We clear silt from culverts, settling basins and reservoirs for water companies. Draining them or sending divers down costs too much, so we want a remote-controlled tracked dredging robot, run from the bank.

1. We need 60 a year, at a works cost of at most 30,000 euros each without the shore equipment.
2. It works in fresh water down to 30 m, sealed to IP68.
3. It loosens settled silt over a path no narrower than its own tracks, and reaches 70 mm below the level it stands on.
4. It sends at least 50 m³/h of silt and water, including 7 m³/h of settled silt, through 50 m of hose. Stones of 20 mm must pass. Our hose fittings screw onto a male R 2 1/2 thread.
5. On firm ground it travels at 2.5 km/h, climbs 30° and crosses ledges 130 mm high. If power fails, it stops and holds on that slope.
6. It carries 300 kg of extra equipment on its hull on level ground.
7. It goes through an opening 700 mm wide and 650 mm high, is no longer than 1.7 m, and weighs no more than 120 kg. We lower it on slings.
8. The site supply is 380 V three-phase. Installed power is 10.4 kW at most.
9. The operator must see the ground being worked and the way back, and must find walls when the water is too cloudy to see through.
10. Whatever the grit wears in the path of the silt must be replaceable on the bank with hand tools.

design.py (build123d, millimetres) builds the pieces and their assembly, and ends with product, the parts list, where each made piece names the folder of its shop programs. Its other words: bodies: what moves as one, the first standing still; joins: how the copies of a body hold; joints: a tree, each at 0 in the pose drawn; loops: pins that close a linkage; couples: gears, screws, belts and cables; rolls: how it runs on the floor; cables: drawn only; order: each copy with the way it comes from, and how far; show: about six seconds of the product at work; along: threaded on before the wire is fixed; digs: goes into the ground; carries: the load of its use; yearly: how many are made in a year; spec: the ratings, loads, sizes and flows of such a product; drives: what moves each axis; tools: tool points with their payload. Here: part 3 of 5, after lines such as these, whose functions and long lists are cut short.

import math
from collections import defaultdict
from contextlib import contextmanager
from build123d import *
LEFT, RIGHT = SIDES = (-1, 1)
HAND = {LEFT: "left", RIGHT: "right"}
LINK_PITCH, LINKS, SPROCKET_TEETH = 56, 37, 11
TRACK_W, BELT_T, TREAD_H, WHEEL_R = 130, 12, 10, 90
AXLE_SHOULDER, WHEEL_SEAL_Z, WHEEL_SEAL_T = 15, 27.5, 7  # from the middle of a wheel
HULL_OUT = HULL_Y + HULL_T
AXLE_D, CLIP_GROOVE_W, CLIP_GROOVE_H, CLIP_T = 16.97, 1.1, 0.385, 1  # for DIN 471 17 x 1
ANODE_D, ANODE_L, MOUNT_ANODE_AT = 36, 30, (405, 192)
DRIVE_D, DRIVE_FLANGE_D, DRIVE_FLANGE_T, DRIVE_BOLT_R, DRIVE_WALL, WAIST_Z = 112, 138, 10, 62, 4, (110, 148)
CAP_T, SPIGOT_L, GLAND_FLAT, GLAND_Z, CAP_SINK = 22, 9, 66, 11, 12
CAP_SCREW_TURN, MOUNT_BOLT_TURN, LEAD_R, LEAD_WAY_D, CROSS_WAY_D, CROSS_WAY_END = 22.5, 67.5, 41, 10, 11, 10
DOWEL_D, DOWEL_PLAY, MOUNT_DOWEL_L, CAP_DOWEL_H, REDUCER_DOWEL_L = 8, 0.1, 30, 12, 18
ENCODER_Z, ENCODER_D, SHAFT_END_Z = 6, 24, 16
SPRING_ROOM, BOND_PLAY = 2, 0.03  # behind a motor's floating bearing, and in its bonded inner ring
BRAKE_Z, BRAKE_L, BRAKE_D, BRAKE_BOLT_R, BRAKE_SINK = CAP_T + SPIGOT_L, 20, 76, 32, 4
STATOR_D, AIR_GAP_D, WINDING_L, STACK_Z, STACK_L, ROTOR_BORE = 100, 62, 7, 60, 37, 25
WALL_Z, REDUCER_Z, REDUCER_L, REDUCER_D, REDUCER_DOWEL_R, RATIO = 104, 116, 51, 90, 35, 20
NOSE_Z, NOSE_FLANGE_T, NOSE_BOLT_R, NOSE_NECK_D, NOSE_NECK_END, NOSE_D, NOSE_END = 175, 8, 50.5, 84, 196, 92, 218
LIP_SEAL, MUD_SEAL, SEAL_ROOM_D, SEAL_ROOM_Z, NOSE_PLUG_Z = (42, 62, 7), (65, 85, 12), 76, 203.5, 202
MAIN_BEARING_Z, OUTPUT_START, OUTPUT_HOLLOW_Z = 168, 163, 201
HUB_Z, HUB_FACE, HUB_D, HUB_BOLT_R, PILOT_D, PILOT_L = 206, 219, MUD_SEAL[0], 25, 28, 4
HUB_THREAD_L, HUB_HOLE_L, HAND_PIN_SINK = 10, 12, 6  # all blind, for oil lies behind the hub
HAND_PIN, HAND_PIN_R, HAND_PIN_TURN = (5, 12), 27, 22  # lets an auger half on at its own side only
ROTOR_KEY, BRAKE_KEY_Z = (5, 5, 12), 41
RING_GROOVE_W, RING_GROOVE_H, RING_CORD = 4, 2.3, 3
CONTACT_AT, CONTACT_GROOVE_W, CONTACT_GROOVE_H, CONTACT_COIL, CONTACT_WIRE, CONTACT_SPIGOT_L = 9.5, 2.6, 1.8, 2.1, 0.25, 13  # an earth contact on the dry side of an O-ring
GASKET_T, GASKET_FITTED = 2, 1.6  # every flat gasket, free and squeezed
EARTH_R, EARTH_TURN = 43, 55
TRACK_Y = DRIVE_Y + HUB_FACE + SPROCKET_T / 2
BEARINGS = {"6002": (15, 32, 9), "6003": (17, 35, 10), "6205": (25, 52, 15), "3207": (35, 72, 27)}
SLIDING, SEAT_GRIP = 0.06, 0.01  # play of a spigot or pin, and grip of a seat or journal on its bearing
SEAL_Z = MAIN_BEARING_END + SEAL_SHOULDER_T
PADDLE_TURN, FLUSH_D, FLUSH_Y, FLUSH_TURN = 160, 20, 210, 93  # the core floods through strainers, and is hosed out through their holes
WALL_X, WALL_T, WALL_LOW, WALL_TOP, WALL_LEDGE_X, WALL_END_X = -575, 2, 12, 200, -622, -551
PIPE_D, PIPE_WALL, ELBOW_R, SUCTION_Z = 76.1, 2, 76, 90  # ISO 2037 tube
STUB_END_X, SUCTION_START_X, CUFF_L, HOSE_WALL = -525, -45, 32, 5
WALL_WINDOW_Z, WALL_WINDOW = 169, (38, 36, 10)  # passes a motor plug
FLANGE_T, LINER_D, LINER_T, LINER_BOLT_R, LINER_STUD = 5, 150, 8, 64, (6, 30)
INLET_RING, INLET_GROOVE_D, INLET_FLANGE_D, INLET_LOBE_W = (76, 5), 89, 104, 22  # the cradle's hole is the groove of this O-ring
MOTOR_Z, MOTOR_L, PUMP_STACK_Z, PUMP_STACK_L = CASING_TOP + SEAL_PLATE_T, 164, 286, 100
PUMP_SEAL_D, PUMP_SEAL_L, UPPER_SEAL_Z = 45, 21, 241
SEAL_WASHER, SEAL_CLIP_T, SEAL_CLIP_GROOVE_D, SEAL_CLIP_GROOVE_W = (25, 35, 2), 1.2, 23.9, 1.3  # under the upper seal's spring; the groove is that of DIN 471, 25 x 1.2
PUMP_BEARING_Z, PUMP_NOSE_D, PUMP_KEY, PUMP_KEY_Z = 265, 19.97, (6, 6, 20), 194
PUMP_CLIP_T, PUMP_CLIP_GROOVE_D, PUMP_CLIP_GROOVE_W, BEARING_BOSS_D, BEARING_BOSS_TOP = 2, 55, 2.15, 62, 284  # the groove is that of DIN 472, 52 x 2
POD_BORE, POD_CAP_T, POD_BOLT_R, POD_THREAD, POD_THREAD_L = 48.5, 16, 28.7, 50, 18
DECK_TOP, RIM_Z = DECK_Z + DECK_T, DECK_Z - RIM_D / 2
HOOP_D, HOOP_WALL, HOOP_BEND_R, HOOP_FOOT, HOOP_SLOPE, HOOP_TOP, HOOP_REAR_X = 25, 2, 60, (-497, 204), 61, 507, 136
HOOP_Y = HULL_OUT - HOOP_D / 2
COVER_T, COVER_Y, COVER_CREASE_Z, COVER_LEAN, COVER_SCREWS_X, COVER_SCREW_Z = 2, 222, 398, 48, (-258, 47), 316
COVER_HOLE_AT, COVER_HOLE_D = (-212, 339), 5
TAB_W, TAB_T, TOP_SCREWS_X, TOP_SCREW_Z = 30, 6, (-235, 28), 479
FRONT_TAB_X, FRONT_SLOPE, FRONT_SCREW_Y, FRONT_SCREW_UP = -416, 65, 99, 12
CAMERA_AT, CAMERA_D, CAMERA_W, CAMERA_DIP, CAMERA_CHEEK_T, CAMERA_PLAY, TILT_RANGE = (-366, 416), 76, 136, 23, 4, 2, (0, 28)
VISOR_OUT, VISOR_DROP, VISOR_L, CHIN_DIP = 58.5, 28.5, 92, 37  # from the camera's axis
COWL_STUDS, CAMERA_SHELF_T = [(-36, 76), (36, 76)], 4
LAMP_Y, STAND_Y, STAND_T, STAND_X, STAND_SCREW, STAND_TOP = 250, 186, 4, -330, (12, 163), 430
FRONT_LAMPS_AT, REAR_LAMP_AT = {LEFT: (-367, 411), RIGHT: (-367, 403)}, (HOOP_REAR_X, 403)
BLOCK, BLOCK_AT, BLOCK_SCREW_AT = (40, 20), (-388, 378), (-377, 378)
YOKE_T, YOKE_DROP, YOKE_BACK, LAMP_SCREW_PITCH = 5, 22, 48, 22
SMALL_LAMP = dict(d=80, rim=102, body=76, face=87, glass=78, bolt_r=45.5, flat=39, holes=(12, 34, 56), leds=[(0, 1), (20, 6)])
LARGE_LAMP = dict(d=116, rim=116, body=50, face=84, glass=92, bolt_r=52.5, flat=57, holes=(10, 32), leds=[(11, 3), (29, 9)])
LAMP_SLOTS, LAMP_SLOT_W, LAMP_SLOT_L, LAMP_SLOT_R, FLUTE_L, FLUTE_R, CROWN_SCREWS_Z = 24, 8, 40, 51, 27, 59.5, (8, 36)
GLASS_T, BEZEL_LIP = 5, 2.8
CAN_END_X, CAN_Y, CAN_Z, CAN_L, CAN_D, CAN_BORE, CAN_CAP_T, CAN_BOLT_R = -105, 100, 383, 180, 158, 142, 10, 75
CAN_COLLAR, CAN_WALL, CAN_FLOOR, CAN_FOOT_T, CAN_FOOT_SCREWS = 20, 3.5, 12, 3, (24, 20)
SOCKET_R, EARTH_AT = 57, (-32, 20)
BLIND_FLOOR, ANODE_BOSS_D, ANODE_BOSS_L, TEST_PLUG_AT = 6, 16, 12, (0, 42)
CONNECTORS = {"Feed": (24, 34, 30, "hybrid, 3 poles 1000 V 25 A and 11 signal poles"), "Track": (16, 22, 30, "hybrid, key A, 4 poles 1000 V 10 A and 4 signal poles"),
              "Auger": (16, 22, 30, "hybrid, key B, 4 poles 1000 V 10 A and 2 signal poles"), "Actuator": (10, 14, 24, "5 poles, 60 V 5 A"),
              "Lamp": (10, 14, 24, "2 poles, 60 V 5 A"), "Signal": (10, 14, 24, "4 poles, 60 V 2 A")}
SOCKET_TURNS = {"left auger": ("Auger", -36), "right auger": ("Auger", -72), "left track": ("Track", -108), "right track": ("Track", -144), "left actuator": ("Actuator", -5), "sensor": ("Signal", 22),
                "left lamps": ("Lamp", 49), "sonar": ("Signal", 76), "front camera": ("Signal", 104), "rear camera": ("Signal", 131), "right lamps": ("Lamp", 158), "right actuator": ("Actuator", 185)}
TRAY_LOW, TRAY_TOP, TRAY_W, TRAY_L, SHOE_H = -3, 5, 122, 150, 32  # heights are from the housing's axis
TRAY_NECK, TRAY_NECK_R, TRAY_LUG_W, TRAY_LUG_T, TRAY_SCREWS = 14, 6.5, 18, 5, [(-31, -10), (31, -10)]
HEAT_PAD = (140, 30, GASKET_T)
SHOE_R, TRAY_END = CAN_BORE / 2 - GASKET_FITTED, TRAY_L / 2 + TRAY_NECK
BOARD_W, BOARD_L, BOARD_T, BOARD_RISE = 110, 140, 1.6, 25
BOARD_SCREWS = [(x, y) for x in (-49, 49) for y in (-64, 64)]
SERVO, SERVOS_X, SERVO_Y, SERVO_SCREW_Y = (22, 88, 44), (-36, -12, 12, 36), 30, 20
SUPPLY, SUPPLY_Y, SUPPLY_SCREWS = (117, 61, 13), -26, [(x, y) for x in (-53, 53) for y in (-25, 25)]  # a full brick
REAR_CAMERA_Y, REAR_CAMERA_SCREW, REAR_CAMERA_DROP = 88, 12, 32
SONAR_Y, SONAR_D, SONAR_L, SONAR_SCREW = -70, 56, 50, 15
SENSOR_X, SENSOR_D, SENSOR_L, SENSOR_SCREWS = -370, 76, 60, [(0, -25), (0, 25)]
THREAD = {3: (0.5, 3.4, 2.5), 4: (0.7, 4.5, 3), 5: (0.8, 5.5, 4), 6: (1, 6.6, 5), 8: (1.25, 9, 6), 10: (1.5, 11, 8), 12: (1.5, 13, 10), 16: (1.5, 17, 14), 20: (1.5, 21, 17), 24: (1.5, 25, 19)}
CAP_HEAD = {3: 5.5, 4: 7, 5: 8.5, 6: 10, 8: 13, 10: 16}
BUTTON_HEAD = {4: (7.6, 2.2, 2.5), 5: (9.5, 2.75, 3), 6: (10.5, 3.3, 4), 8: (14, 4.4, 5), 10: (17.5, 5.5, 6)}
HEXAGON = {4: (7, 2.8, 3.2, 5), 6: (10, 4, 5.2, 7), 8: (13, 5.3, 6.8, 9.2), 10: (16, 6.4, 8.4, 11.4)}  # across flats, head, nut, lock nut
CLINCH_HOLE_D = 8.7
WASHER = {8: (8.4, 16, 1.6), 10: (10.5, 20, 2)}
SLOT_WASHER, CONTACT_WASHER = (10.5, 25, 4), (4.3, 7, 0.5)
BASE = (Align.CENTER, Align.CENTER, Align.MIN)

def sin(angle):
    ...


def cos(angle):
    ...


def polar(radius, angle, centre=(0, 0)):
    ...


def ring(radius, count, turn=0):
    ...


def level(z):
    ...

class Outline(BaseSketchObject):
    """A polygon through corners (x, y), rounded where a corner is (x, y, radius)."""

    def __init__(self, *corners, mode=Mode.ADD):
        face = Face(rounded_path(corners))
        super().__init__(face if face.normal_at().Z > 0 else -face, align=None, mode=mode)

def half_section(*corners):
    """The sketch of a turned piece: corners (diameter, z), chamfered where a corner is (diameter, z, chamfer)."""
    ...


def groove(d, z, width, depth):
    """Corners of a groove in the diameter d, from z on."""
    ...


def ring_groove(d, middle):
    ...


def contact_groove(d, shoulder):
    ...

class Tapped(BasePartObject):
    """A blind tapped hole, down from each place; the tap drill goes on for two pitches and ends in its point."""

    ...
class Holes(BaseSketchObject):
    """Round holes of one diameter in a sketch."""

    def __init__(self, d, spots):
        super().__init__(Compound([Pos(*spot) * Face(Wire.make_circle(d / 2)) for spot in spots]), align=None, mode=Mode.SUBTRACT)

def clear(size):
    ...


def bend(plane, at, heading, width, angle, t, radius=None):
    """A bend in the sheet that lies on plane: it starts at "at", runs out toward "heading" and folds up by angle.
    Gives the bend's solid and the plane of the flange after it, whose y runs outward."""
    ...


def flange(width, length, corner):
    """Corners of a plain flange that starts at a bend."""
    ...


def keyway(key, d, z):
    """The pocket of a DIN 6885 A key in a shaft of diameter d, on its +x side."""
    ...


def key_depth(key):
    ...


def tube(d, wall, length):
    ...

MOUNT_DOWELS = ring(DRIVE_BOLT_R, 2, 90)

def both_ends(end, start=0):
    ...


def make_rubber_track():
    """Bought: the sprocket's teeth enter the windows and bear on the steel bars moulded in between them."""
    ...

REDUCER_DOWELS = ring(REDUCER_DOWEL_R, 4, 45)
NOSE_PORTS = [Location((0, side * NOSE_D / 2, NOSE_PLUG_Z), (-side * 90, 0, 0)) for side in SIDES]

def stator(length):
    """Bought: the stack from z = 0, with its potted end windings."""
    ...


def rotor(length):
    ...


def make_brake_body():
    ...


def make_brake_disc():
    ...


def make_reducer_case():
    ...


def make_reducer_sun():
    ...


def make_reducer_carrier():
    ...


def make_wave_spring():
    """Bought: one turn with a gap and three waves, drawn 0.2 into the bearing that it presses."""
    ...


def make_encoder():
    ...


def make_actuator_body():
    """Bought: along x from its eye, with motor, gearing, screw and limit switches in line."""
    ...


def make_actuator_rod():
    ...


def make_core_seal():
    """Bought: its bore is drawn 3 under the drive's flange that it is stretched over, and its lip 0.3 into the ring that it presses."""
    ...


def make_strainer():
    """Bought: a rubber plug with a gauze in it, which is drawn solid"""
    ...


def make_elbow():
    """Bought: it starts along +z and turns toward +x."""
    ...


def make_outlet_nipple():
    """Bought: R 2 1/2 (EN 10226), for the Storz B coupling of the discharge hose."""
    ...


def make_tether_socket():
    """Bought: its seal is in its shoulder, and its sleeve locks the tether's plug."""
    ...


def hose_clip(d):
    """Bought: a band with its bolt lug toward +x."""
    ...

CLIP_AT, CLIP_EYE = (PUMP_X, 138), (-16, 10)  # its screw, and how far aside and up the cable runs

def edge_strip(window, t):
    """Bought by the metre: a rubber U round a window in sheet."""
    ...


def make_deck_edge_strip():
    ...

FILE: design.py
def side_cover(side):
    """Drawn in side view, like the plates; the shoulder leans in to the hoop and ends in an upright lip."""
    front, rear, t = -256, 44, COVER_T
    width, middle = rear - front, (front + rear) / 2
    shoulder = (COVER_Y - HOOP_Y - TAB_T / 2 - 3 * t * (1 - cos(COVER_LEAN))) / sin(COVER_LEAN)
    with BuildPart() as cover:
        with BuildSketch():
            Outline((-282, DECK_TOP + 3, 3), (71, DECK_TOP + 3, 3), (73, COVER_CREASE_Z - 3, 6), (rear, COVER_CREASE_Z - 3), (rear, COVER_CREASE_Z), (front, COVER_CREASE_Z))
            Holes(clear(6), [(x, COVER_SCREW_Z) for x in COVER_SCREWS_X])
            Holes(COVER_HOLE_D, [COVER_HOLE_AT])
            with Locations((-229, 343)), GridLocations(13, 0, 2, 1):
                SlotOverall(28, 4, rotation=74, mode=Mode.SUBTRACT)
        extrude(amount=t)
        fold, slope = bend(Plane.XY, (middle, COVER_CREASE_Z), 90, width, side * COVER_LEAN, t)
        add(fold)
        with BuildSketch(slope):
            Rectangle(width, shoulder, align=(Align.CENTER, Align.MIN))
        extrude(amount=t)
        fold, lip = bend(slope, (0, shoulder), 90, width, -side * COVER_LEAN, t)
        add(fold)
        with BuildSketch(lip):
            Outline(*flange(width, HOOP_TOP - HOOP_D / 2 - 3 - lip.origin.Y, 4))
            Holes(clear(6), [(x - middle, TOP_SCREW_Z - lip.origin.Y) for x in TOP_SCREWS_X])
        extrude(amount=t)
    return cover.part


def make_left_cover():
    return side_cover(LEFT)


def make_right_cover():
    return side_cover(RIGHT)


def make_front_plate():
    """Leans back on the deck's two front tabs; its ears rise beside the camera."""
    gap = CAMERA_W / 2 + CAMERA_CHEEK_T + 2
    half = [(124, -5, 4), (124, 60, 20), (100, 112, 5), (gap + 9, 112, 4), (gap + 9, 86, 6), (gap, 76, 6), (gap, 54, 3)]
    with BuildPart() as plate:
        with BuildSketch():
            Outline(*half, *[(-x, y, r) for x, y, r in half[::-1]])
            Holes(clear(6), [(side * FRONT_SCREW_Y, FRONT_SCREW_UP) for side in SIDES])
            with Locations((0, 32)), GridLocations(24, 0, 3, 1):
                SlotOverall(48, 5, rotation=42, mode=Mode.SUBTRACT)
        extrude(amount=COVER_T)
    return plate.part


def make_camera_cheek():
    with BuildPart() as cheek:
        with BuildSketch():
            Outline((-398, DECK_TOP), (-342, DECK_TOP), (-330, 400, 20), (-330, 459, 10), (-368, 483, 14), (-400, 475, 14), (-436, 411, 4), (-392, 354, 10))
            Holes(clear(8), [CAMERA_AT])
            Holes(6, [(-344, 452)])
        extrude(amount=CAMERA_CHEEK_T)
    return cheek.part


COWL_W = CAMERA_W - 2 * CAMERA_PLAY


def make_camera_cowl():
    """It tilts with the camera. The visor lies on z = 0 and runs up along y; in the chin below it, the lens looks through the upper middle window and the lights through the others."""
    with BuildPart() as cowl:
        with BuildSketch():
            Rectangle(COWL_W, VISOR_L, align=(Align.CENTER, Align.MIN))
            Holes(4, COWL_STUDS)
        extrude(amount=COVER_T)
        fold, brow = bend(Plane.XY, (0, VISOR_L), 90, COWL_W, -92, COVER_T, 4)
        add(fold)
        with BuildSketch(brow):
            Outline(*flange(COWL_W, 26, 2))
        extrude(amount=COVER_T)
        fold, chin = bend(Plane.XY, (0, 0), -90, COWL_W, FRONT_SLOPE - 90 - CHIN_DIP, COVER_T)
        add(fold)
        with BuildSketch(chin):
            Outline(*flange(COWL_W, 54, 2))
            with Locations((0, 32)), GridLocations(40, 19, 3, 2):
                SlotOverall(28, 13, mode=Mode.SUBTRACT)
        extrude(amount=COVER_T)
    return cowl.part


def make_camera_boss():
    with BuildPart() as boss:
        revolve(half_section((clear(8), 0), (52, 0), (52, 8, 2), (34, 8), (30, 4), (clear(8), 4)), Axis.Z)
    return boss.part


def make_camera_axle():
    """Bought with the front camera, whose tilt motor turns the drum about it; it is tapped at each end."""
    with BuildPart() as piece:
        Cylinder(10, CAMERA_W)
        with Locations((0, 0, CAMERA_W / 2), (0, 0, -CAMERA_W / 2)):
            Cylinder(8 / 2, 28, mode=Mode.SUBTRACT)
    return piece.part


def make_front_camera():
    """Bought: a sealed drum with its lens, and a shelf for a sun hood that faces +x."""
    back = VISOR_OUT - CAMERA_SHELF_T
    with BuildPart() as camera:
        Cylinder(CAMERA_D / 2, CAMERA_W - 0.4)
        with BuildSketch(Plane.YZ.rotated((0, 0, FRONT_SLOPE - 90 - CAMERA_DIP))):
            Circle(9)
        extrude(amount=CAMERA_D / 2 + 8)
        with BuildSketch():
            Outline((0, 0), (VISOR_OUT, 0), (VISOR_OUT, 56), (back, 56), (back, 10, 3), (0, 10))
        extrude(amount=46, both=True)
        with BuildSketch(Plane.YZ.offset(back)), Locations(*[(y - VISOR_DROP, x) for x, y in COWL_STUDS]):
            Circle(clear(4) / 2)
        extrude(amount=CAMERA_SHELF_T, mode=Mode.SUBTRACT)
        Hole(10 + SLIDING / 2)
    return camera.part

def make_rear_camera():
    """Bought: a sealed barrel that hangs from z = 0 and looks along +x."""
    with BuildPart() as camera:
        with BuildSketch():
            RectangleRounded(20, 2 * REAR_CAMERA_SCREW + 14, 5)
        extrude(amount=-REAR_CAMERA_DROP + 10)
        revolve(half_section((0, -16), (34, -16, 3), (34, 48), (28, 48), (28, 45), (0, 45)).rotate(Axis.Y, 90).moved(Pos(0, 0, -REAR_CAMERA_DROP)), Axis((0, 0, -REAR_CAMERA_DROP), (1, 0, 0)))
        with GridLocations(0, 2 * REAR_CAMERA_SCREW, 1, 2):
            Tapped(6, 10)
    return camera.part


def make_sonar():
    """Bought: it stands on z = 0 and scans all round from the dome at its top."""
    with BuildPart() as sonar:
        with BuildSketch(Plane.XZ):
            Outline((0, 0), (SONAR_D / 2, 0), (SONAR_D / 2, 22), (SONAR_D / 2 - 1, 22), (SONAR_D / 2 - 1, SONAR_L, 12), (0, SONAR_L))
        revolve(axis=Axis.Z)
        with Locations(Rot(180, 0, 0)), GridLocations(0, 2 * SONAR_SCREW, 1, 2):
            Tapped(6, 10)
    return sonar.part


def make_depth_sensor():
    """Bought: it hangs from z = 0."""
    with BuildPart() as sensor:
        revolve(half_section((0, -SENSOR_L), (SENSOR_D, -SENSOR_L, 8), (SENSOR_D, 0, 1), (0, 0)), Axis.Z)
        with Locations(*SENSOR_SCREWS):
            Tapped(6, 12)
    return sensor.part


# ======== Lamps. Each shines along +z and is screwed down by a flat on its -y side.

def lamp_stand(side):
    """Drawn in side view; its foot folds inward."""
    low, (x, _) = DECK_TOP + 2 * STAND_T, FRONT_LAMPS_AT[side]
    with BuildPart() as stand:
        with BuildSketch():
            Outline((STAND_X - 24, low), (STAND_X + 24, low), (STAND_X + 24, low + 12, 10), (-322, 362, 30), (-322, 392, 20), (x + 20, STAND_TOP, 16), (x - 24, STAND_TOP, 20),
                    (x - 24, 362, 60), (-382, low + 6, 5), (STAND_X - 24, low + 6, 3))
            Holes(clear(6), [FRONT_LAMPS_AT[side], BLOCK_SCREW_AT])
            with Locations((-356, 362), (-358, 334)):
                SlotOverall(42, 17, rotation=16, mode=Mode.SUBTRACT)
        extrude(amount=STAND_T)
        fold, foot = bend(Plane.XY, (STAND_X, low), -90, 48, side * 90, STAND_T)
        add(fold)
        with BuildSketch(foot):
            Outline(*flange(48, 25, 4))
            Holes(clear(6), [(k * STAND_SCREW[0], STAND_Y - 2 * STAND_T - STAND_SCREW[1]) for k in (-1, 1)])
        extrude(amount=STAND_T)
    return stand.part


def make_left_stand():
    return lamp_stand(LEFT)


def make_right_stand():
    return lamp_stand(RIGHT)


POST_L = STAND_Y - HULL_OUT
BLOCK_L = POST_L - STAND_T


def make_stand_block():
    """Welded to the hoop; it braces a lamp stand against a push from the side."""
    with BuildPart() as block:
        Box(*BLOCK, BLOCK_L, align=BASE)
        with Locations((BLOCK_SCREW_AT[0] - BLOCK_AT[0], 0, BLOCK_L)):
            Tapped(6, 15)
    return block.part


def make_lamp_post():
    with BuildPart() as post:
        revolve(half_section((0, 0), (24, 0, 0.5), (24, POST_L, 1), (0, POST_L)), Axis.Z)
        with Locations((0, 0, POST_L)):
            Tapped(6, 15)
    return post.part


YOKE_OUT = LAMP_Y - STAND_Y - 2 * YOKE_T


def yoke(back, seat_corners):
    """The leg lies on z = 0 with the pivot at the origin; the seat folds up from it, and takes the lamp so far back."""
    edge = YOKE_DROP - 2 * YOKE_T
    with BuildPart() as piece:
        with BuildSketch():
            Outline((-19, edge), (-19, -14, 12), (19, -14, 12), (19, edge))
            Holes(clear(6), [(0, 0)])
        extrude(amount=YOKE_T)
        fold, seat = bend(Plane.XY, (0, edge), 90, 38, 90, YOKE_T)
        add(fold)
        with BuildSketch(seat):
            Outline(*seat_corners)
            Holes(clear(5), [(k * LAMP_SCREW_PITCH / 2 - back, YOKE_OUT) for k in (-1, 1)])
        extrude(amount=YOKE_T)
    return piece.part


def make_rear_yoke():
    return yoke(0, flange(38, YOKE_OUT + 12, 6))


def make_front_yoke():
    tail, tip = -19 - YOKE_BACK, YOKE_OUT + 12
    return yoke(YOKE_BACK, [(-19, 0), (19, 0), (19, 14, 4), (-4, 21, 20), (-26, 44, 15), (-26, tip, 6), (tail, tip, 6), (tail, 28, 12), (-19, 5, 4)])


def glass_z(lamp):
    return lamp["face"] - BEZEL_LIP - GASKET_FITTED - GLASS_T


def lamp_screws(lamp):
    return Locations(*[Location((0, -lamp["flat"], z), (90, 0, 0)) for z in lamp["holes"]])


def make_small_lamp_body():
    lamp = SMALL_LAMP
    d, top = lamp["d"], lamp["body"]
    with BuildPart() as body:
        revolve(half_section((12, 0), (d, 0, 3), (d, top - 6), (lamp["rim"], top - 6, 1), (lamp["rim"], top), (70, top), (70, top - 12), (54, top - 12), (54, 6), (12, 6)), Axis.Z)
        with Locations((0, -lamp["flat"], 0)):
            Box(40, 10, top - 10, align=(Align.CENTER, Align.MAX, Align.MIN), mode=Mode.SUBTRACT)
        with lamp_screws(lamp):
            Tapped(5, 8.5)
        with PolarLocations(lamp["bolt_r"], 4, 45):
            Hole(clear(4) / 2)
    return body.part


LAMP_SLOT_TURNS = [-90 + 360 * k / LAMP_SLOTS for k in range(1, LAMP_SLOTS) if 2 * k != LAMP_SLOTS]
CROWN_SCREWS = [Location((0, LARGE_LAMP["flat"], z), (-90, 0, 0)) for z in CROWN_SCREWS_Z]


def make_large_lamp_body():
    lamp = LARGE_LAMP
    top, nose = lamp["body"], glass_z(lamp) - GASKET_FITTED
    with BuildPart() as body:
        revolve(half_section((12, 0), (lamp["d"], 0, 2), (lamp["d"], top), (lamp["glass"] + 0.5, top), (lamp["glass"] + 0.5, nose, 0.5), (84, nose), (84, nose - 12), (78, nose - 12), (78, 6), (12, 6)), Axis.Z)
        with BuildSketch():
            for turn in LAMP_SLOT_TURNS:
                SlotCenterPoint(polar(LAMP_SLOT_R + 5, turn), polar(LAMP_SLOT_R + 10, turn), LAMP_SLOT_W)
        extrude(amount=LAMP_SLOT_L, mode=Mode.SUBTRACT)
        with PolarLocations(lamp["flat"], 2, 90):
            Box(10, 40, top, align=(Align.MIN, Align.CENTER, Align.MIN), mode=Mode.SUBTRACT)
        with lamp_screws(lamp):
            Tapped(5, 8.5)
        with Locations(*CROWN_SCREWS):  # a second seat, to hang the lamp by; its screws stay in
            Tapped(8, 12)
        with Locations((0, 0, LAMP_SLOT_L)), PolarLocations(lamp["bolt_r"], 4, 45):
            Cylinder(clear(4) / 2, top - LAMP_SLOT_L, align=BASE, mode=Mode.SUBTRACT)
    return body.part


def bezel_section(lamp):
    lip = lamp["face"] - BEZEL_LIP
    return half_section((lamp["glass"] + 0.6, lamp["body"], 0.5), (lamp["rim"], lamp["body"]), (lamp["rim"], lamp["face"], 2), (lamp["glass"] - 8, lamp["face"], 1.5), (lamp["glass"] - 8, lip), (lamp["glass"] + 0.6, lip))


def make_small_bezel():
    lamp = SMALL_LAMP
    with BuildPart() as bezel:
        revolve(bezel_section(lamp), Axis.Z)
        with Locations(Location((0, 0, lamp["body"]), (180, 0, 0))), PolarLocations(lamp["bolt_r"], 4, 45):
            Tapped(4, 7.2)
    return bezel.part


def make_large_bezel():
    lamp = LARGE_LAMP
    with BuildPart() as bezel:
        revolve(bezel_section(lamp), Axis.Z)
        with BuildSketch(level(lamp["body"])):
            with PolarLocations(FLUTE_R, LAMP_SLOTS, 180 / LAMP_SLOTS):
                Circle(LAMP_SLOT_W / 2)
        extrude(amount=FLUTE_L, mode=Mode.SUBTRACT)
        with Locations(Location((0, 0, lamp["body"]), (180, 0, 0))), PolarLocations(lamp["bolt_r"], 4, 45):
            Tapped(4, 11.5)
    return bezel.part


def led_module(lamp):
    """Bought: a lens plate over the LEDs, with its driver behind."""
    with BuildPart() as module:
        Cylinder(lamp["glass"] / 2 - 4.1, 12, align=BASE)
        with Locations((0, 0, -20)):
            Box(34, 26, 20, align=BASE)
        with Locations(*[(x, y, 4) for radius, count in lamp["leds"] for x, y in ring(radius, count, 90)]):
            Cone(2.5, 8, 8, align=BASE, mode=Mode.SUBTRACT)
    return module.part


# ======== Control housing, along z

SOCKETS = {"feed": ("Feed", (0, 0)), **{name: (kind, polar(SOCKET_R, turn)) for name, (kind, turn) in SOCKET_TURNS.items()}}
CAN_CAP_SCREWS = ring(CAN_BOLT_R, 6)


def make_control_tube():
    with BuildPart() as piece:
        revolve(half_section((CAN_BORE, 0, 1), (CAN_D, 0, 0.5), *groove(CAN_D, CAN_COLLAR, CAN_L - 2 * CAN_COLLAR, (CAN_D - CAN_BORE) / 2 - CAN_WALL), (CAN_D, CAN_L, 0.5), (CAN_BORE, CAN_L, 1)), Axis.Z)
        with both_ends(CAN_L), Locations(*CAN_CAP_SCREWS):
            Tapped(4, 14)
    return piece.part


def can_cap_section(floor):
    spigot, top = CAN_BORE - SLIDING, CAN_CAP_T + CONTACT_SPIGOT_L
    return half_section((0, 0), (CAN_D, 0, 0.5), (CAN_D, CAN_CAP_T), (spigot, CAN_CAP_T), *ring_groove(spigot, CAN_CAP_T + 4.5), *contact_groove(spigot, CAN_CAP_T), (spigot, top, 1),
                        (CAN_BORE - 10, top), (CAN_BORE - 10, floor), (0, floor))


def make_socket_cap():
    """Carries all sockets, the earth lug and the tray: the electronics are wired on the bench, and slide into the tube as one."""
    with BuildPart() as cap:
        revolve(can_cap_section(CAN_FLOOR), Axis.Z)
        with Locations(*CAN_CAP_SCREWS):
            Hole(clear(4) / 2)
        for kind, spot in SOCKETS.values():
            with Locations(spot):
                Hole(CONNECTORS[kind][0] / 2)
        with Locations((0, 0, CAN_FLOOR)), Locations(*TRAY_SCREWS, EARTH_AT):
            Tapped(4, 8.5)
    return cap.part


def make_blind_cap():
    with BuildPart() as cap:
        revolve(can_cap_section(BLIND_FLOOR), Axis.Z)
        revolve(half_section((0, 0), (ANODE_BOSS_D, 0), (ANODE_BOSS_D, -ANODE_BOSS_L, 0.5), (0, -ANODE_BOSS_L)), Axis.Z)
        with Locations(Location((0, 0, -ANODE_BOSS_L), (180, 0, 0))):
            Tapped(6, 12)
        with Locations(*CAN_CAP_SCREWS):
            Hole(clear(4) / 2)
        with Locations(TEST_PLUG_AT):
            Hole(12 / 2)
    return cap.part


def make_control_foot():
    """Its leg lies on z = 0 about the housing's axis, and takes the two lowest screws of a cap."""
    edge, half = DECK_TOP - CAN_Z + 2 * CAN_FOOT_T, 46
    with BuildPart() as foot:
        with BuildSketch():
            Outline((-half, edge), (half, edge), (half, -58, 5), (32, -58, 4), (29, -69, 4), (-29, -69, 4), (-32, -58, 4), (-half, -58, 5))
            Holes(clear(4), CAN_CAP_SCREWS[4:])
        extrude(amount=CAN_FOOT_T)
        fold, sole = bend(Plane.XY, (0, edge), -90, 2 * half, 90, CAN_FOOT_T)
        add(fold)
        with BuildSketch(sole):
            Outline(*flange(2 * half, 22, 5))
            Holes(clear(6), [(k * CAN_FOOT_SCREWS[0], CAN_FOOT_SCREWS[1] - 2 * CAN_FOOT_T) for k in (-1, 1)])
        extrude(amount=CAN_FOOT_T)
    return foot.part


SERVO_HOLES = [(x, SERVO_Y + k * SERVO_SCREW_Y) for x in SERVOS_X for k in (-1, 1)]
SUPPLY_HOLES = [(x, SUPPLY_Y + y) for x, y in SUPPLY_SCREWS]


def tray_outline():
    """The corners of the tray seen from above, clockwise from the far end of its +x shoe."""
    half, x = TRAY_L / 2, TRAY_SCREWS[1][0]
    side = [(SHOE_R, half), (SHOE_R, -half), (x + TRAY_LUG_W / 2, -half, TRAY_NECK_R), (x + TRAY_LUG_W / 2, -TRAY_END), (x - TRAY_LUG_W / 2, -TRAY_END), (x - TRAY_LUG_W / 2, -half, TRAY_NECK_R)]
    return side + [(-u, v, *r) for u, v, *r in side[::-1]]


def make_tray():
    """A solid heat bridge along y: servo drives hang under its web, and two lugs hold it to the cap. Its two shoes follow the tube's bore, and pass 170 W to the water with the drives 37 K above it."""
    with BuildPart() as tray:
        with BuildSketch():
            Outline(*tray_outline())
        extrude(amount=SHOE_H / 2, both=True)
        Cylinder(SHOE_R, 2 * TRAY_END, rotation=(90, 0, 0), mode=Mode.INTERSECT)
        with Locations((0, 0, TRAY_TOP)):
            Box(TRAY_W, 2 * TRAY_END, SHOE_H, align=BASE, mode=Mode.SUBTRACT)
        with Locations((0, 0, TRAY_LOW)):
            Box(TRAY_W, 2 * (TRAY_END - TRAY_LUG_T), SHOE_H, align=(Align.CENTER, Align.CENTER, Align.MAX), mode=Mode.SUBTRACT)
        with Locations(*SERVO_HOLES):
            Hole(clear(3) / 2)
        with Locations(*BOARD_SCREWS, *SUPPLY_HOLES):
            Hole(3 / 2)
        with Locations(*[Location((x, -TRAY_END, z), (90, 0, 0)) for x, z in TRAY_SCREWS]):
            Hole(clear(4) / 2, TRAY_LUG_T)
    return tray.part


def make_heat_pad():
    """Bought: drawn as it lies on the tray's +x shoe, at its free thickness."""
    length, width, t = HEAT_PAD
    arc = math.degrees(width / SHOE_R)
    with BuildPart() as pad:
        with BuildSketch(Plane.XY.rotated((0, -arc / 2, 0))), Locations((SHOE_R + t / 2, 0)):
            Rectangle(t, length)
        revolve(axis=Axis.Y, revolution_arc=arc)
    return pad.part


def make_standoff():
    with BuildPart() as post:
        add(hexagon(5.5, BOARD_RISE - TRAY_TOP))
        Cylinder(3 / 2, 6, align=(Align.CENTER, Align.CENTER, Align.MAX))
        with Locations((0, 0, BOARD_RISE - TRAY_TOP)):
            Hole(3 / 2, 8)
    return post.part


def make_control_board():
    with BuildPart() as board:
        with BuildSketch():
            Rectangle(BOARD_W, BOARD_L)
            Holes(3.2, BOARD_SCREWS)
        extrude(amount=BOARD_T)
    return board.part


def make_earth_lug():
    with BuildPart() as lug:
        with BuildSketch():
            SlotCenterPoint((0, -5), (0, 0), 8)
            Holes(4.3, [(0, 0)])
        extrude(amount=1)
        with Locations((0, -11, 2.5)):
            Cylinder(2, 7, rotation=(90, 0, 0))
    return lug.part


def make_servo_drive():
    """Bought: it hangs by its heat plate, with all its plugs on the end toward -y."""
    with BuildPart() as drive:
        with BuildSketch():
            RectangleRounded(*SERVO[:2], 2)
        extrude(amount=-SERVO[2])
        with GridLocations(0, 2 * SERVO_SCREW_Y, 1, 2):
            Hole(3 / 2, 8)
    return drive.part


def make_power_supply():
    with BuildPart() as supply:
        with BuildSketch():
            RectangleRounded(*SUPPLY[:2], 3)
            Holes(clear(3), SUPPLY_SCREWS)
        extrude(amount=SUPPLY[2])
    return supply.part


# ======== Standard parts

def hexagon(across, height, z=0):
    with BuildPart() as piece:
        with BuildSketch(level(z)):
            RegularPolygon(across / 2, 6, major_radius=False)
        extrude(amount=height)
        revolve(half_section((0, z), (across, z), (across * 1.16, z + across * 0.05), (across * 1.16, z + height - across * 0.05), (across * 0.98, z + height), (0, z + height)), Axis.Z, mode=Mode.INTERSECT)
    return piece.part


def socket_screw(size, length, head, key):
    """head: the corners of its half section, above z = 0."""
    high = head[-1][1]
    with BuildPart() as screw:
        revolve(half_section((0, -length), (size, -length, size / 10), (size, 0), *head, (0, high)), Axis.Z)
        with BuildSketch(level(high)):
            RegularPolygon(key / 2, 6, major_radius=False)
        extrude(amount=-0.55 * high, mode=Mode.SUBTRACT)
    return screw.part


def cap_screw(size, length):
    return socket_screw(size, length, [(CAP_HEAD[size], 0), (CAP_HEAD[size], size, size / 10)], THREAD[size][2])


def button_screw(size, length):
    d, high, key = BUTTON_HEAD[size]
    return socket_screw(size, length, [(d, 0), (d, 0.15 * high), (0.88 * d, 0.45 * high), (0.68 * d, 0.78 * high), (0.48 * d, high)], key)


def hex_bolt(size, length):
    with BuildPart() as bolt:
        add(hexagon(*HEXAGON[size][:2]))
        revolve(half_section((0, -length), (size, -length, 0.6), (size, 0), (0, 0)), Axis.Z)
    return bolt.part


def nut(size, locking=False):
    across, _, high, lock_high = HEXAGON[size]
    with BuildPart() as piece:
        add(hexagon(across, high))
        if locking:
            revolve(half_section((0, high), (0.94 * across, high), (0.8 * across, lock_high), (0, lock_high)), Axis.Z)
        Hole(size / 2)
    return piece.part


def washer(bore, d, t):
    return tube(d, (d - bore) / 2, t)


def pin(d, length):
    with BuildPart() as piece:
        Cylinder(d / 2, length, align=BASE)
    return piece.part


def dowel(d, length):
    """ISO 2338 m6: 0.01 over its reamed hole."""
    with BuildPart() as piece:
        revolve(half_section((0, 0), (d + 0.01, 0, d / 10), (d + 0.01, length, d / 10), (0, length)), Axis.Z)
    return piece.part


def make_oil_plug():
    with BuildPart() as plug:
        revolve(half_section((0, -6), (6, -6, 0.6), (6, 0), (0, 0)), Axis.Z)
        with BuildSketch():
            RegularPolygon(3 / 2, 6, major_radius=False)
        extrude(amount=-3, mode=Mode.SUBTRACT)
    return plug.part


def bearing_ring(name, outer, ribbed):
    """Bought: the balls are left out, or drawn as a rib on the inner ring that runs in the outer ring's groove"""
    bore, d, width = BEARINGS[name]
    play = (0.1 if ribbed else 0.3) * outer
    land = bore + 0.32 * (d - bore) + 2 * play
    race = (land, 0), *groove(land, width / 4 - play, width / 2 + 2 * play, -0.2 * (d - bore)) * ribbed, (land, width)
    with BuildPart() as piece:
        revolve(half_section(*race, *[(d if outer else bore, z, 0.3) for z in (width, 0)]), Axis.Z)
    return piece.part


def o_ring(bore, cord=RING_CORD):
    with BuildPart() as piece:
        Torus((bore + cord) / 2, cord / 2)
    return piece.part


def contact_ring(bore):
    """Bought: a length of canted coil that is laid round its groove, drawn as the shell that its turns fill. It stands into the bore that it presses; groove and bore are masked from the coating."""
    with BuildPart() as coil:
        with BuildSketch(Plane.XZ), Locations(((bore - SLIDING + CONTACT_COIL) / 2 - CONTACT_GROOVE_H, 0)):
            Circle(CONTACT_COIL / 2)
            Circle(CONTACT_COIL / 2 - CONTACT_WIRE, mode=Mode.SUBTRACT)
        revolve(axis=Axis.Z, revolution_arc=355)
    return coil.part


def circlip(bore, d, t):
    with BuildPart() as clip:
        with BuildSketch():
            Circle(d / 2)
            Circle(bore / 2, mode=Mode.SUBTRACT)
            Rectangle(d, 3, align=(Align.MIN, Align.CENTER), mode=Mode.SUBTRACT)
        extrude(amount=t)
    return clip.part


def parallel_key(key):
    with BuildPart() as piece:
        add(keyway(key, 2 * key_depth(key), 0))
    return piece.part


def gland(size):
    across, high = {12: (15, 22), 16: (19, 25), 20: (24, 27)}[size]
    with BuildPart() as piece:
        add(hexagon(across, 3.5))
        revolve(half_section((0, -8), (size, -8), (size, 0), (size - 0.8, 0), (size - 0.8, 5.5), (across * 1.12, 5.5), (across * 1.12, high - 6), (across * 0.8, high), (0, high)), Axis.Z)
        Hole(size / 2 - 3)
    return piece.part


def bulkhead(size, across, high):
    """A socket or plug that screws into a wall from +z."""
    with BuildPart() as piece:
        add(hexagon(across, 6))
        revolve(half_section((0, -12), (size, -12, 0.6), (size, 0), (across - 2, 0), (across - 2, high, 1), (0, high)), Axis.Z)
    return piece.part


def cable_plug(across, length):
    """Bought: moulded on its cable, and locked on the socket by its sleeve."""
    nose, d = across - 2, across + 2
    with BuildPart() as plug:
        revolve(half_section((nose, 0), (d, 0), (d, 12, 1), (0.75 * d, 14), (0.65 * d, length), (0, length), (0, 8), (nose, 8)), Axis.Z)
    return plug.part


def make_eye_bolt():
    with BuildPart() as bolt:
        revolve(half_section((0, -17), (10, -17, 0.6), (10, 0), (25, 0), (21, 8), (0, 8)), Axis.Z)
        with Locations((0, 0, 23)):
            Torus(17.5, 5, rotation=(90, 0, 0))
    return bolt.part


def make_clinch_nut():
    with BuildPart() as piece:
        revolve(half_section((6, -0.9), (CLINCH_HOLE_D, -0.9), (CLINCH_HOLE_D, 0), (11, 0), (11, 4), (6, 4)), Axis.Z)
    return piece.part


def stud(size, length):
    with BuildPart() as piece:
        revolve(half_section((0, 0), (size, 0), (size, length, 0.45), (0, length)), Axis.Z)
    return piece.part


def make_cable_clip():
    """Bought: a rubber-lined P, with its eye along x."""
    with BuildPart() as clip:
        with BuildSketch(Plane.YZ):
            Outline((7, 0), (CLIP_EYE[0], 0), (CLIP_EYE[0], 4), (7, 4))
            with Locations(CLIP_EYE):
                Circle(8.5)
            Holes(11, [CLIP_EYE])
        extrude(amount=6, both=True)
        Hole(clear(6) / 2)
    return clip.part


# ======== Lists of pieces

ALU, SHEET_ALU, STEEL = "aluminium 6061-T6", "aluminium 5052-H32", "stainless steel 304"
GREY, SATIN, BRONZED = "#a6a8aa paint", "stainless steel", "#a79b86 paint"
MADE = {name: (material, finish) for material, finish, names in (
    (ALU, "aluminium", "Hull plate, Drive mount, Drive collar, Cross bar, Outer frame, Tension bar, Guard stay, Lug backing, Motor cap, Drive housing, Drive nose, Seal plate, Motor tube, "
                       "Control tube, Socket cap, Blind cap, Tray"),
    (ALU, GREY, "Guard, Deck rim, Hoop, Front leg, Rear leg, Cover tab, Roof bar, Camera boss, Lamp post, Stand block, Tether pod, Pod cap, Pod saddle"),
    (SHEET_ALU, "aluminium", "Belly plate, Pump cradle, Control foot"),
    (SHEET_ALU, GREY, "Deck, Roof, Left cover, Right cover, Front plate, Camera cheek, Camera cowl, Left stand, Right stand"),
    (ALU, BRONZED, "Small lamp body, Small bezel, Large lamp body, Large bezel"),
    (STEEL, SATIN, "Wheel axle, Idler axle, Sprocket, Lifting lug, Rotor shaft, Hood, Back wall, Head cheek, Skid, Head rib, Arm flange, Cross plate, Auger strut, Strut drum, Strut skin, Strut front, "
                   "Strut floor, Suction stub, Stub flange, Wall sheet, Hood sheet, Grille, Scraper strip, Pivot boss, Pivot pin, Rod shaft, Base shaft, Auger core, Hub disc, Left flight, Right flight, Paddle, Suction flange, "
                   "Suction pipe, Suction riser, Impeller washer, Discharge flange, Discharge riser, Outlet flange, Riser stay, Tether boom, Socket guard, Front yoke, Rear yoke, Core ring, Oil pipe"),
    ("stainless steel 420", SATIN, "Output shaft, Pump shaft"),  # bar bought quenched and tempered
    ("stainless steel 420", SATIN, "Impeller"),  # cast, bored, then hardened
    ("alloy steel 42CrMo4", "dark grey paint", "Pump casing"),  # cast, machined soft, then hardened
    ("wear steel 450 HB", "dark grey paint", "Suction liner, Back liner"),
    ("acetal (POM)", "black plastic", "Road roller, Idler, Track guide, Slot blind, Pivot bush, Short sleeve, Long sleeve, Drum lid"),
    ("rubber NBR", "black rubber", "Scraper, Discharge gasket, Outlet gasket, Liner gasket"),
    ("FR4", "green plastic", "Control board"),
) for name in names.split(", ")}
BOUGHT, BOUGHT_SHAPES = {}, {}


def buy(piece, sold_as, shape, **facts):
    BOUGHT[piece], BOUGHT_SHAPES[piece] = {"bought": sold_as, **facts}, shape
    return piece


def thread(male, size, start, end, pitch=None):
    return {"male": male, "d": size, "pitch": pitch or THREAD[size][0], "from": list(start), "to": list(end)}


def fastener(kind, size, length=None):
    standard, shape = {"Cap screw": ("ISO4762", cap_screw), "Button screw": ("ISO7380", button_screw), "Hex bolt": ("ISO4017", hex_bolt),
                       "Nut": ("ISO4032", lambda *_: nut(size)), "Lock nut": ("ISO10511", lambda *_: nut(size, True)), "Washer": ("ISO7089", lambda *_: washer(*WASHER[size]))}[kind]
    code = f"M{size}x{length}" if length else f"M{size}"
    return buy(f"{kind} {code}", f"{standard} {code}", lambda: shape(size, length), finish=SATIN)


SEALED_BEARINGS = {"6002": ("ball bearing 6002-2RS 15 x 32 x 9", "bearing steel 100Cr6", 30), "6003": ("stainless ball bearing 6003-2RS 17 x 35 x 10", "stainless steel 420", 39),
                   "3207": ("double-row angular contact ball bearing 3207-2RS 35 x 72 x 27", "bearing steel 100Cr6", 440)}
for number in BEARINGS:
    sold_as, material, grams = SEALED_BEARINGS.get(number, (f"BEARING {number}", None, 0))
    for which, share in (("inner", 0.35), ("outer", 0.65)):
        buy(f"Bearing {number} {which} ring", sold_as, lambda n=number, w=which: bearing_ring(n, w == "outer", n in SEALED_BEARINGS), **({"grams": round(grams * share), "material": material} if grams else {}))
for bore in (44, 85, 95, 137, 155):
    buy(f"O-ring {bore}", f"ORING {bore}x{RING_CORD}", lambda b=bore: o_ring(b))
buy("O-ring 76", "ORING {}x{}".format(*INLET_RING), lambda: o_ring(*INLET_RING))
for name, bore in (("Pod", POD_BORE), ("Pump", STATOR_D), ("Cap", CAN_BORE)):
    buy(f"{name} contact ring", f"canted-coil contact spring of {CONTACT_WIRE} wire, {CONTACT_COIL} high, cut to length for a {bore} bore", lambda b=bore: contact_ring(b), material="stainless steel 301", flexible=True, finish=SATIN)
for key in (ROTOR_KEY, PUMP_KEY):
    buy(f"Key {key[0]}", "parallel key DIN 6885 A {}x{}x{}".format(*key), lambda k=key: parallel_key(k), material="steel C45")
for name, size in (("Mount dowel", (DOWEL_D, MOUNT_DOWEL_L)), ("Reducer dowel", (DOWEL_D, REDUCER_DOWEL_L)), ("Hand pin", HAND_PIN)):
    buy(name, "ISO2338 {}x{}".format(*size), lambda s=size: dowel(*s), finish=SATIN)
buy("Contact washer M4", "serrated contact washer M4", lambda: washer(*CONTACT_WASHER), material="stainless steel 301", finish=SATIN)
buy("Anode", f"magnesium anode for fresh water, {ANODE_D} x {ANODE_L}, cast on a steel sleeve for M6", lambda: washer(clear(6), ANODE_D, ANODE_L), grams=55, finish="zinc steel")
buy("Liner stud", "welding stud ISO 13918 M{}x{}".format(*LINER_STUD), lambda: stud(*LINER_STUD), material=STEEL, finish=SATIN, threads=[thread(True, LINER_STUD[0], (0, 0, 3), (0, 0, LINER_STUD[1]))])
reducer = f"two-stage planetary reducer set size 90, {RATIO}:1, 130 N m, 260 N m peak"
buy("Reducer case", reducer, make_reducer_case, grams=930, finish="blackened steel")
buy("Reducer sun", reducer, make_reducer_sun, grams=50, finish="steel")
buy("Reducer carrier", reducer, make_reducer_carrier, grams=520, finish="steel")
for use, motor, length, masses in (("Drive", "frameless servo motor 380 V 1.1 kW 1500 rpm, with thermistor and earth lead", STACK_L, (1300, 600)),
                                   ("Pump", "frameless permanent-magnet motor 380 V 5.5 kW 2900 rpm, with thermistor and earth lead", PUMP_STACK_L, (3300, 1650))):
    buy(f"{use} stator", motor, lambda n=length: stator(n), grams=masses[0], finish="copper")
    buy(f"{use} rotor", motor, lambda n=length: rotor(n), grams=masses[1], finish="blackened steel")
buy("Brake body", "spring-applied brake 24 V 11 W 8 N m", make_brake_body, grams=400, finish="blackened steel")
buy("Brake disc", "spring-applied brake 24 V 11 W 8 N m", make_brake_disc, grams=60, finish="steel")
buy("Encoder", "magnetic encoder module, 14 bit, two-wire, with thermistor input", make_encoder, grams=6, finish="green plastic")
buy("Encoder magnet", "MAGNET 6x3", lambda: pin(6, 3))
buy("Wave spring", "bearing preload wave spring for a 32 bore, free height 3, 70 N at 2", make_wave_spring, material="spring steel", flexible=True)
buy("Shaft seal", "pressure lip seal DIN 3760 {} x {} x {}, for 5 bar".format(*LIP_SEAL), lambda: washer(*LIP_SEAL), material="rubber NBR", grams=25, finish="black rubber")
buy("Mud seal", "cassette mud seal {} x {} x {}, with its own running sleeve, for 3 bar".format(*MUD_SEAL), lambda: washer(*MUD_SEAL), material="rubber NBR", grams=70, finish="black rubber")
buy("Core seal", "V-ring VL 140", make_core_seal, material="rubber NBR", finish="black rubber")
buy("Strainer", f"push-in strainer plug for a {FLUSH_D} hole, with 0.1 stainless gauze", make_strainer, material="rubber EPDM", finish="grey rubber")
buy("Wheel seal", "cassette mud seal 17 x 35 x 7, for 3 bar", lambda: washer(AXLE_D, 35, WHEEL_SEAL_T), material="rubber NBR", grams=9, finish="black rubber")
buy("Pump seal", f"mechanical seal 25 x {PUMP_SEAL_D} x {PUMP_SEAL_L}, silicon carbide", lambda: washer(25.1, PUMP_SEAL_D + 0.08, PUMP_SEAL_L), grams=70, finish=SATIN)
buy("Oil plug", "hexagon socket plug M6, with thread seal", make_oil_plug, material=STEEL, finish=SATIN, threads=[thread(True, 6, (0, 0, 0), (0, 0, -6))])
buy("Seal washer", "support washer DIN 988 {} x {} x {}".format(*SEAL_WASHER), lambda: washer(SEAL_WASHER[0] + 0.1, *SEAL_WASHER[1:]), material="spring steel")
buy("Circlip 25", "circlip DIN 471 25 x 1.2", lambda: circlip(SEAL_CLIP_GROOVE_D, 30, SEAL_CLIP_T), material="spring steel", flexible=True)
buy("Circlip 35", "circlip DIN 471 35 x 1.5", lambda: circlip(33, 41, 1.5), material="spring steel", flexible=True)
buy("Circlip 52", "internal circlip DIN 472 52 x 2", lambda: circlip(45.6, PUMP_CLIP_GROOVE_D, PUMP_CLIP_T), material="spring steel", flexible=True)
buy("Circlip 17", "stainless circlip DIN 471 17 x 1", lambda: circlip(16.2, 21, CLIP_T), material="stainless steel 301", flexible=True, finish=SATIN)
buy("Slot washer", "heavy washer DIN 7349 10.5 x 25 x 4", lambda: washer(*SLOT_WASHER), material=STEEL, finish=SATIN)
buy("Clinch nut", "CLINCH M6", make_clinch_nut, finish=SATIN)
buy("Clinch stud", "STUD M4x12", lambda: stud(4, 12), finish=SATIN)
buy("Cable clip", "rubber-lined P-clip 11, M6", make_cable_clip, material=STEEL, grams=9, finish=SATIN)
buy("Deck edge strip", "edge strip for 4 mm sheet", make_deck_edge_strip, material="rubber EPDM", finish="black rubber")
buy("Wall edge strip", "edge strip for 2 mm sheet", lambda: edge_strip(WALL_WINDOW, WALL_T), material="rubber EPDM", finish="black rubber")
buy("Heat pad", "self-adhesive thermal gap pad {} x {} x {}, 5 W/m K, with slip film".format(*HEAT_PAD), make_heat_pad, material="silicone", finish="grey rubber")
buy("Gland M20", "cable gland M20, IP68", lambda: gland(20), grams=38, finish=SATIN, threads=[thread(True, 20, (0, 0, 0), (0, 0, -8))])
buy("Gland M16", "GLAND M16", lambda: gland(16), finish=SATIN)
buy("Gland M12", "GLAND M12", lambda: gland(12), finish=SATIN)
buy("Rubber track", f"rubber track {TRACK_W} x {LINK_PITCH} x {LINKS}, corded, with steel drive bars", make_rubber_track, material="rubber NR", grams=5000, finish="black rubber")
actuator = "linear actuator 24 V 60 W, 2500 N, stroke 100, IP68, self-locking, with adjustable limit switches and position potentiometer"
buy("Actuator body", actuator, make_actuator_body, grams=1300, finish=SATIN)
buy("Actuator rod", actuator, make_actuator_rod, grams=350, finish="chrome")
buy("Elbow", "welding elbow ISO 2037 76.1 x 2, 90 deg", make_elbow, material=STEEL, finish=SATIN)
buy("Outlet nipple", "welding nipple EN 10241, R 2 1/2", make_outlet_nipple, material=STEEL, finish=SATIN)
HOSE_X = STUB_END_X - CUFF_L, SUCTION_START_X + CUFF_L
buy("Suction hose", f"wire-reinforced suction hose 76 x {HOSE_WALL}, {HOSE_X[1] - HOSE_X[0]} long, with soft cuffs", lambda: tube(PIPE_D + 2 * HOSE_WALL, HOSE_WALL + 0.3, HOSE_X[1] - HOSE_X[0]),
    material="rubber NBR", finish="black rubber")
buy("Hose clip", "bolt clip 80 to 85", lambda: hose_clip(85), material=STEEL, grams=75, finish=SATIN)
camera = "underwater HD tilt camera 24 V 10 W, IP68, with lights and a worm-geared tilt motor"
buy("Camera axle", camera, make_camera_axle, grams=110, finish=SATIN, threads=[thread(False, 8, (0, 0, k * CAMERA_W / 2), (0, 0, k * (CAMERA_W / 2 - 14))) for k in (-1, 1)])

buy("Front camera", camera, make_front_camera, grams=620, finish="black plastic")
buy("Rear camera", "underwater HD camera 24 V 3 W, IP68", make_rear_camera, grams=160, finish="black plastic",
    threads=[thread(False, 6, (0, k * REAR_CAMERA_SCREW, 0), (0, k * REAR_CAMERA_SCREW, -10)) for k in (-1, 1)])
buy("Sonar", "scanning sonar 24 V 5 W, RS-485", make_sonar, grams=290, finish="light grey plastic", threads=[thread(False, 6, (0, k * SONAR_SCREW, 0), (0, k * SONAR_SCREW, 10)) for k in (-1, 1)])
buy("Depth sensor", "underwater depth and inclination sensor 24 V 1 W, two outputs of 4 to 20 mA", make_depth_sensor, grams=300, finish="light grey plastic",
    threads=[thread(False, 6, (x, y, 0), (x, y, -12)) for x, y in SENSOR_SCREWS])
for size, lamp, watts in (("Small", SMALL_LAMP, 14), ("Large", LARGE_LAMP, 24)):
    buy(f"{size} LED module", f"LED module 24 V {watts} W with lenses and driver", lambda m=lamp: led_module(m), grams=4 * watts, finish="#eef2f6 plastic")
    buy(f"{size} glass", f"toughened glass disc {lamp['glass']} x {GLASS_T}", lambda m=lamp: pin(m["glass"], GLASS_T), material="glass", finish="clear")
    buy(f"{size} gasket", f"flat gasket {lamp['glass'] - 8} x {lamp['glass']} x {GASKET_T}", lambda m=lamp: washer(m["glass"] - 8, m["glass"], GASKET_T), material="silicone", finish="grey rubber")
for kind, (size, hexagon_af, length, poles) in CONNECTORS.items():
    buy(f"{kind} socket", f"underwater bulkhead socket M{size}, {poles}", lambda s=size, a=hexagon_af: bulkhead(s, a, 14), grams=round(hexagon_af**2 / 10), finish=SATIN,
        threads=[thread(True, size, (0, 0, 0), (0, 0, -12)), thread(True, hexagon_af - 2, (0, 0, 14), (0, 0, 6), 1)])
    buy(f"{kind} plug", f"moulded underwater plug, {poles}", lambda a=hexagon_af, n=length: cable_plug(a, n), grams=round(hexagon_af**2 / 20), finish="black plastic",
        threads=[thread(False, hexagon_af - 2, (0, 0, 0), (0, 0, 8), 1)])
buy("Test plug", "vacuum test plug M12", lambda: bulkhead(12, 17, 12), grams=22, finish=SATIN, threads=[thread(True, 12, (0, 0, 0), (0, 0, -12))])
buy("Tether socket", "underwater hybrid bulkhead socket M50, keyed, 1000 V 25 A", make_tether_socket, grams=680, finish=SATIN, threads=[thread(True, POD_THREAD, (0, 0, 0), (0, 0, -14), 1.5)])
buy("Eye bolt", "eye bolt DIN 580 M10", make_eye_bolt, material="stainless steel 316", finish=SATIN, threads=[thread(True, 10, (0, 0, 0), (0, 0, -17))])
buy("Servo drive", "servo drive module for a 540 V DC link, to 800 V, 3 A, 9 A peak, isolated RS-485, safe torque off", make_servo_drive, grams=120, finish="black plastic",
    threads=[thread(False, 3, (0, k * SERVO_SCREW_Y, 0), (0, k * SERVO_SCREW_Y, -8)) for k in (-1, 1)])
buy("Power supply", "isolated DC/DC converter, full brick, 400 to 800 V in, 24 V 500 W out", make_power_supply, grams=230, finish="aluminium")
buy("Earth lug", "ring terminal M4 with toothed lock washer, for the earth core", make_earth_lug, material="copper", finish="zinc steel")
buy("Standoff", f"hexagon spacer M3 x {BOARD_RISE - TRAY_TOP}, male and female", make_standoff, material=STEEL, finish=SATIN,
    threads=[thread(True, 3, (0, 0, 0), (0, 0, -6)), thread(False, 3, (0, 0, BOARD_RISE - TRAY_TOP), (0, 0, BOARD_RISE - TRAY_TOP - 8))])


# ======== Where each copy stands, on which body, and at which step it goes in

places, bodies, joins, joints, couples, drives, order = defaultdict(list), defaultdict(list, hull=[]), [], [], [], [], []
benches, motor_caps, lamps = [order], {}, {}
GLAND_AT = Location((GLAND_FLAT, 0, GLAND_Z), (0, 90, 0))
UP, DOWN, AHEAD, ASTERN = Vector(0, 0, 1), Vector(0, 0, -1), Vector(-1, 0, 0), Vector(1, 0, 0)


def frame(at, z, x=None):
    return Plane(at, x_dir=x, z_dir=z).location


def out(side):
    return Vector(0, side, 0)


def across(side, at, y=0, turn=0):
    """On a cross axis through at = (x, z), y from the middle and pointing outward."""
    return frame((at[0], side * y, at[1]), out(side), (cos(turn), 0, sin(turn)))


def upright(side, y, t, at=(0, 0)):
    """For a plate that is drawn in side view: from y to y + t on that side."""
    return Location((at[0], side * y + t * (side > 0), at[1]), (90, 0, 0))


def way(where, k=1):
    return Plane(where).z_dir * k


def lift(where, z):
    return where * Pos(0, 0, z)


def flip(where, z=0):
    return where * Location((0, 0, z), (180, 0, 0))


def spots(where, points, z=0, under=False):
    return [(flip if under else lift)(where * Pos(*point), z) for point in points]


def copy(piece, where, body="hull"):
    places[piece].append(where)
    bodies[body].append(f"{piece}-{len(places[piece])}")
    return bodies[body][-1]


def step(names, source=None, travel=0, **how):
    benches[-1].append({"put": names, **({"from": [round(v, 5) for v in source], "travel": travel} if source else {}), **how})


def put(piece, where, source=None, travel=0, body="hull", join=None, to=(), **how):
    """One step: a copy, or a list of them, comes in from source and is joined to the copies in "to"."""
    names = [copy(piece, w, body) for w in (where if isinstance(where, list) else [where])]
    step(names, source, travel, **how)
    joins.extend([name, other, join] for name in names for other in to)
    return names if isinstance(where, list) else names[0]


def fasten(kind, size, length, wheres, body="hull", via=()):
    """via: the moves that lead out of a closed-in place, once the thread is clear."""
    source, travel = way(wheres[0]), (length or 1.5 * size) + 2
    if via:
        return put(fastener(kind, size, length), wheres, body=body, path=[[round(v, 3) for v in move] for move in (source * travel, *via)])
    return put(fastener(kind, size, length), wheres, source, travel, body)


def bolt_through(kind, size, length, wheres, grip, body="hull", nuts_via=()):
    fasten(kind, size, length, wheres, body)
    fasten("Lock nut", size, None, [flip(w, -grip) for w in wheres], body, nuts_via)


def gasket(piece, where, source, travel):
    """Drawn at its free thickness, about the middle of the gap that starts at where."""
    put(piece, lift(where, (GASKET_FITTED - GASKET_T) / 2), source, travel)


def bolt_on_washer(length, wheres, via=()):
    fasten("Washer", 10, None, wheres)
    fasten("Hex bolt", 10, length, [lift(w, WASHER[10][2]) for w in wheres], via=via)


def anode(where):
    """Screwed into a thread that is masked from the anodising."""
    put("Anode", where, way(where), 10)
    fasten("Cap screw", 6, 40, [lift(where, ANODE_L)])


@contextmanager
def aside(name, source=None, travel=0, **how):
    """What is put inside is built on a bench of its own, and goes in as one."""
    benches.append([])
    yield
    order.append({"group": name, "steps": benches.pop()})
    step(["@" + name], source, travel, **how)


def bearing(number, where, source, travel, inner_body, outer_body):
    rings = [copy(f"Bearing {number} inner ring", where, inner_body), copy(f"Bearing {number} outer ring", where, outer_body)]
    step(rings, source, travel)
    return rings


def pressed(rings, shaft, seat):
    joins.extend([[rings[0], shaft, "press"], [rings[1], seat, "press"]])


def hinge(name, on, at, axis=(0, 1, 0), moves=None, **more):
    joints.append({"name": name, "type": "hinge", "on": on, "moves": moves or name, "at": list(at), "axis": list(axis), **more})


def key_at(where, key, d, z):
    # Keys are tight in P9 keyways; both are drawn at the nominal width
    return where * Pos(d / 2 - key_depth(key), 0, z)


MOTOR_EARTH = Location((*polar(EARTH_R, EARTH_TURN), CAP_T + SPIGOT_L), (0, 0, EARTH_TURN))


def earth_lug(where, body="hull"):
    put("Earth lug", where, way(where), 10, body)
    fasten("Cap screw", 4, 8, [lift(where, 1)], body)


def motor_cap(name, where, body):
    """The cap with its spring, seal, earth lug and gland."""
    motor_caps[name] = where
    cap = put("Motor cap", where, body=body)
    put("Wave spring", lift(where, CAP_T - SPRING_ROOM), way(where), 15, body)
    put("O-ring 95", lift(where, CAP_T + 4), way(where), 12, body)
    earth_lug(where * MOTOR_EARTH, body)
    put("Gland M16", where * GLAND_AT, Plane(where).x_dir, 12, body)
    return cap


def sealed_drive(name, use, side, at, y, gland_turn, base):
    """Builds one drive on the bench, and enters its stator and rotor in drives. The stator is shrunk in; rotor, encoder magnet and the rear bearing's inner ring are bonded with retaining compound."""
    case, shaft = across(side, at, y, gland_turn), across(side, at, y)
    spin, front, rear = name + " rotor", out(side), out(-side)
    with aside(name + " drive", front, 30):
        housing = put("Drive housing", case, body=base)
        put("Reducer dowel", spots(case, REDUCER_DOWELS, WALL_Z), front, 75, base, "press", [housing])
        winding = put("Drive stator", lift(case, STACK_Z), rear, 90, base, "press", [housing])
        with aside(name + " rotor shaft", rear, 120):
            spindle = put("Rotor shaft", shaft, body=spin)
            magnets = put("Drive rotor", lift(shaft, STACK_Z), rear, 90, spin, "glue", [spindle])
            put("Encoder magnet", lift(shaft, SHAFT_END_Z), rear, 6, spin, "glue", [spindle])
            pressed(bearing("6003", lift(shaft, WALL_Z), front, 35, spin, base), spindle, housing)
            if use == "Track":
                put("Key 5", key_at(shaft, ROTOR_KEY, 18, BRAKE_KEY_Z), ASTERN, 30, spin, "press", [spindle])
        with aside(name + " cap", rear, 45):
            cap = motor_cap(name, case, base)
            put("Encoder", lift(case, ENCODER_Z), front, 30, base, "glue", [cap])
            joins.append([bearing("6002", lift(case, CAP_T), front, 15, spin, base)[0], spindle, "glue"])
            if use == "Track":
                step([copy("Brake body", lift(case, BRAKE_Z), base), copy("Brake disc", lift(shaft, BRAKE_Z), spin)], front, 10)
                fasten("Cap screw", 4, 25, spots(case, ring(BRAKE_BOLT_R, 3, 60), BRAKE_Z + BRAKE_L - BRAKE_SINK), base)
        fasten("Cap screw", 6, 20, spots(case, ring(DRIVE_BOLT_R, 4, CAP_SCREW_TURN), CAP_SINK, True), base)
        gears = [copy(piece, lift(where, REDUCER_Z), body) for piece, where, body in (("Reducer case", case, base), ("Reducer sun", shaft, spin), ("Reducer carrier", shaft, name))]
        step(gears, front, 75)
        with aside(name + " nose", front, 40):
            nose = put("Drive nose", case, body=base)
            rings = bearing("3207", lift(shaft, MAIN_BEARING_Z), rear, 45, name, base)
            put("Shaft seal", lift(case, SEAL_Z), front, 25, base, "press", [nose])
            put("Mud seal", lift(case, HUB_Z), front, 20, base, "press", [nose])
            output = put("Output shaft", shaft, front, 80, name)
            pressed(rings, output, nose)
            put("Circlip 35", lift(shaft, MAIN_BEARING_Z - 1.5), rear, 32, name)
            put("O-ring 85", lift(case, REDUCER_Z + REDUCER_L + 4.5), rear, 35, base)
            for port in NOSE_PORTS:
                put("Oil plug", case * port, way(case * port), 8, base)
            if use == "Auger":
                put("Hand pin", shaft * Pos(*polar(HAND_PIN_R, -side * HAND_PIN_TURN), HUB_FACE - HAND_PIN_SINK), front, 20, name, "press", [output])
        fasten("Cap screw", 5, 20, spots(case, ring(NOSE_BOLT_R, 6), NOSE_Z + NOSE_FLANGE_T), base)
    fasten("Cap screw", 6, 45 if use == "Track" else 40, spots(case, ring(DRIVE_BOLT_R, 4, MOUNT_BOLT_TURN), CAP_T + DRIVE_FLANGE_T), base)
    for joint in (name, spin):
        hinge(joint, base, (at[0], side * TRACK_Y, at[1]))
    couples.append({"follows": spin, "drive": name, "ratio": RATIO, "between": gears[1:], "unit": True})
    drives.append({"joint": name, "by": [winding, magnets], "rated": 126, "peak": 240, "speed": 450, **({"brake": True} if use == "Track" else {})})  # the servo drive holds the current to what the reducer bears


def drive_pair(use, plate, at, y, gland_turn, base):
    """Two dowels through the plate locate both drives and take their torque."""
    put("Mount dowel", spots(across(LEFT, at, 0, gland_turn), MOUNT_DOWELS, -MOUNT_DOWEL_L / 2), out(LEFT), 50, base, "press", [plate])
    for side in SIDES:
        sealed_drive(f"{HAND[side]} {use.lower()}", use, side, at, y, gland_turn, base)
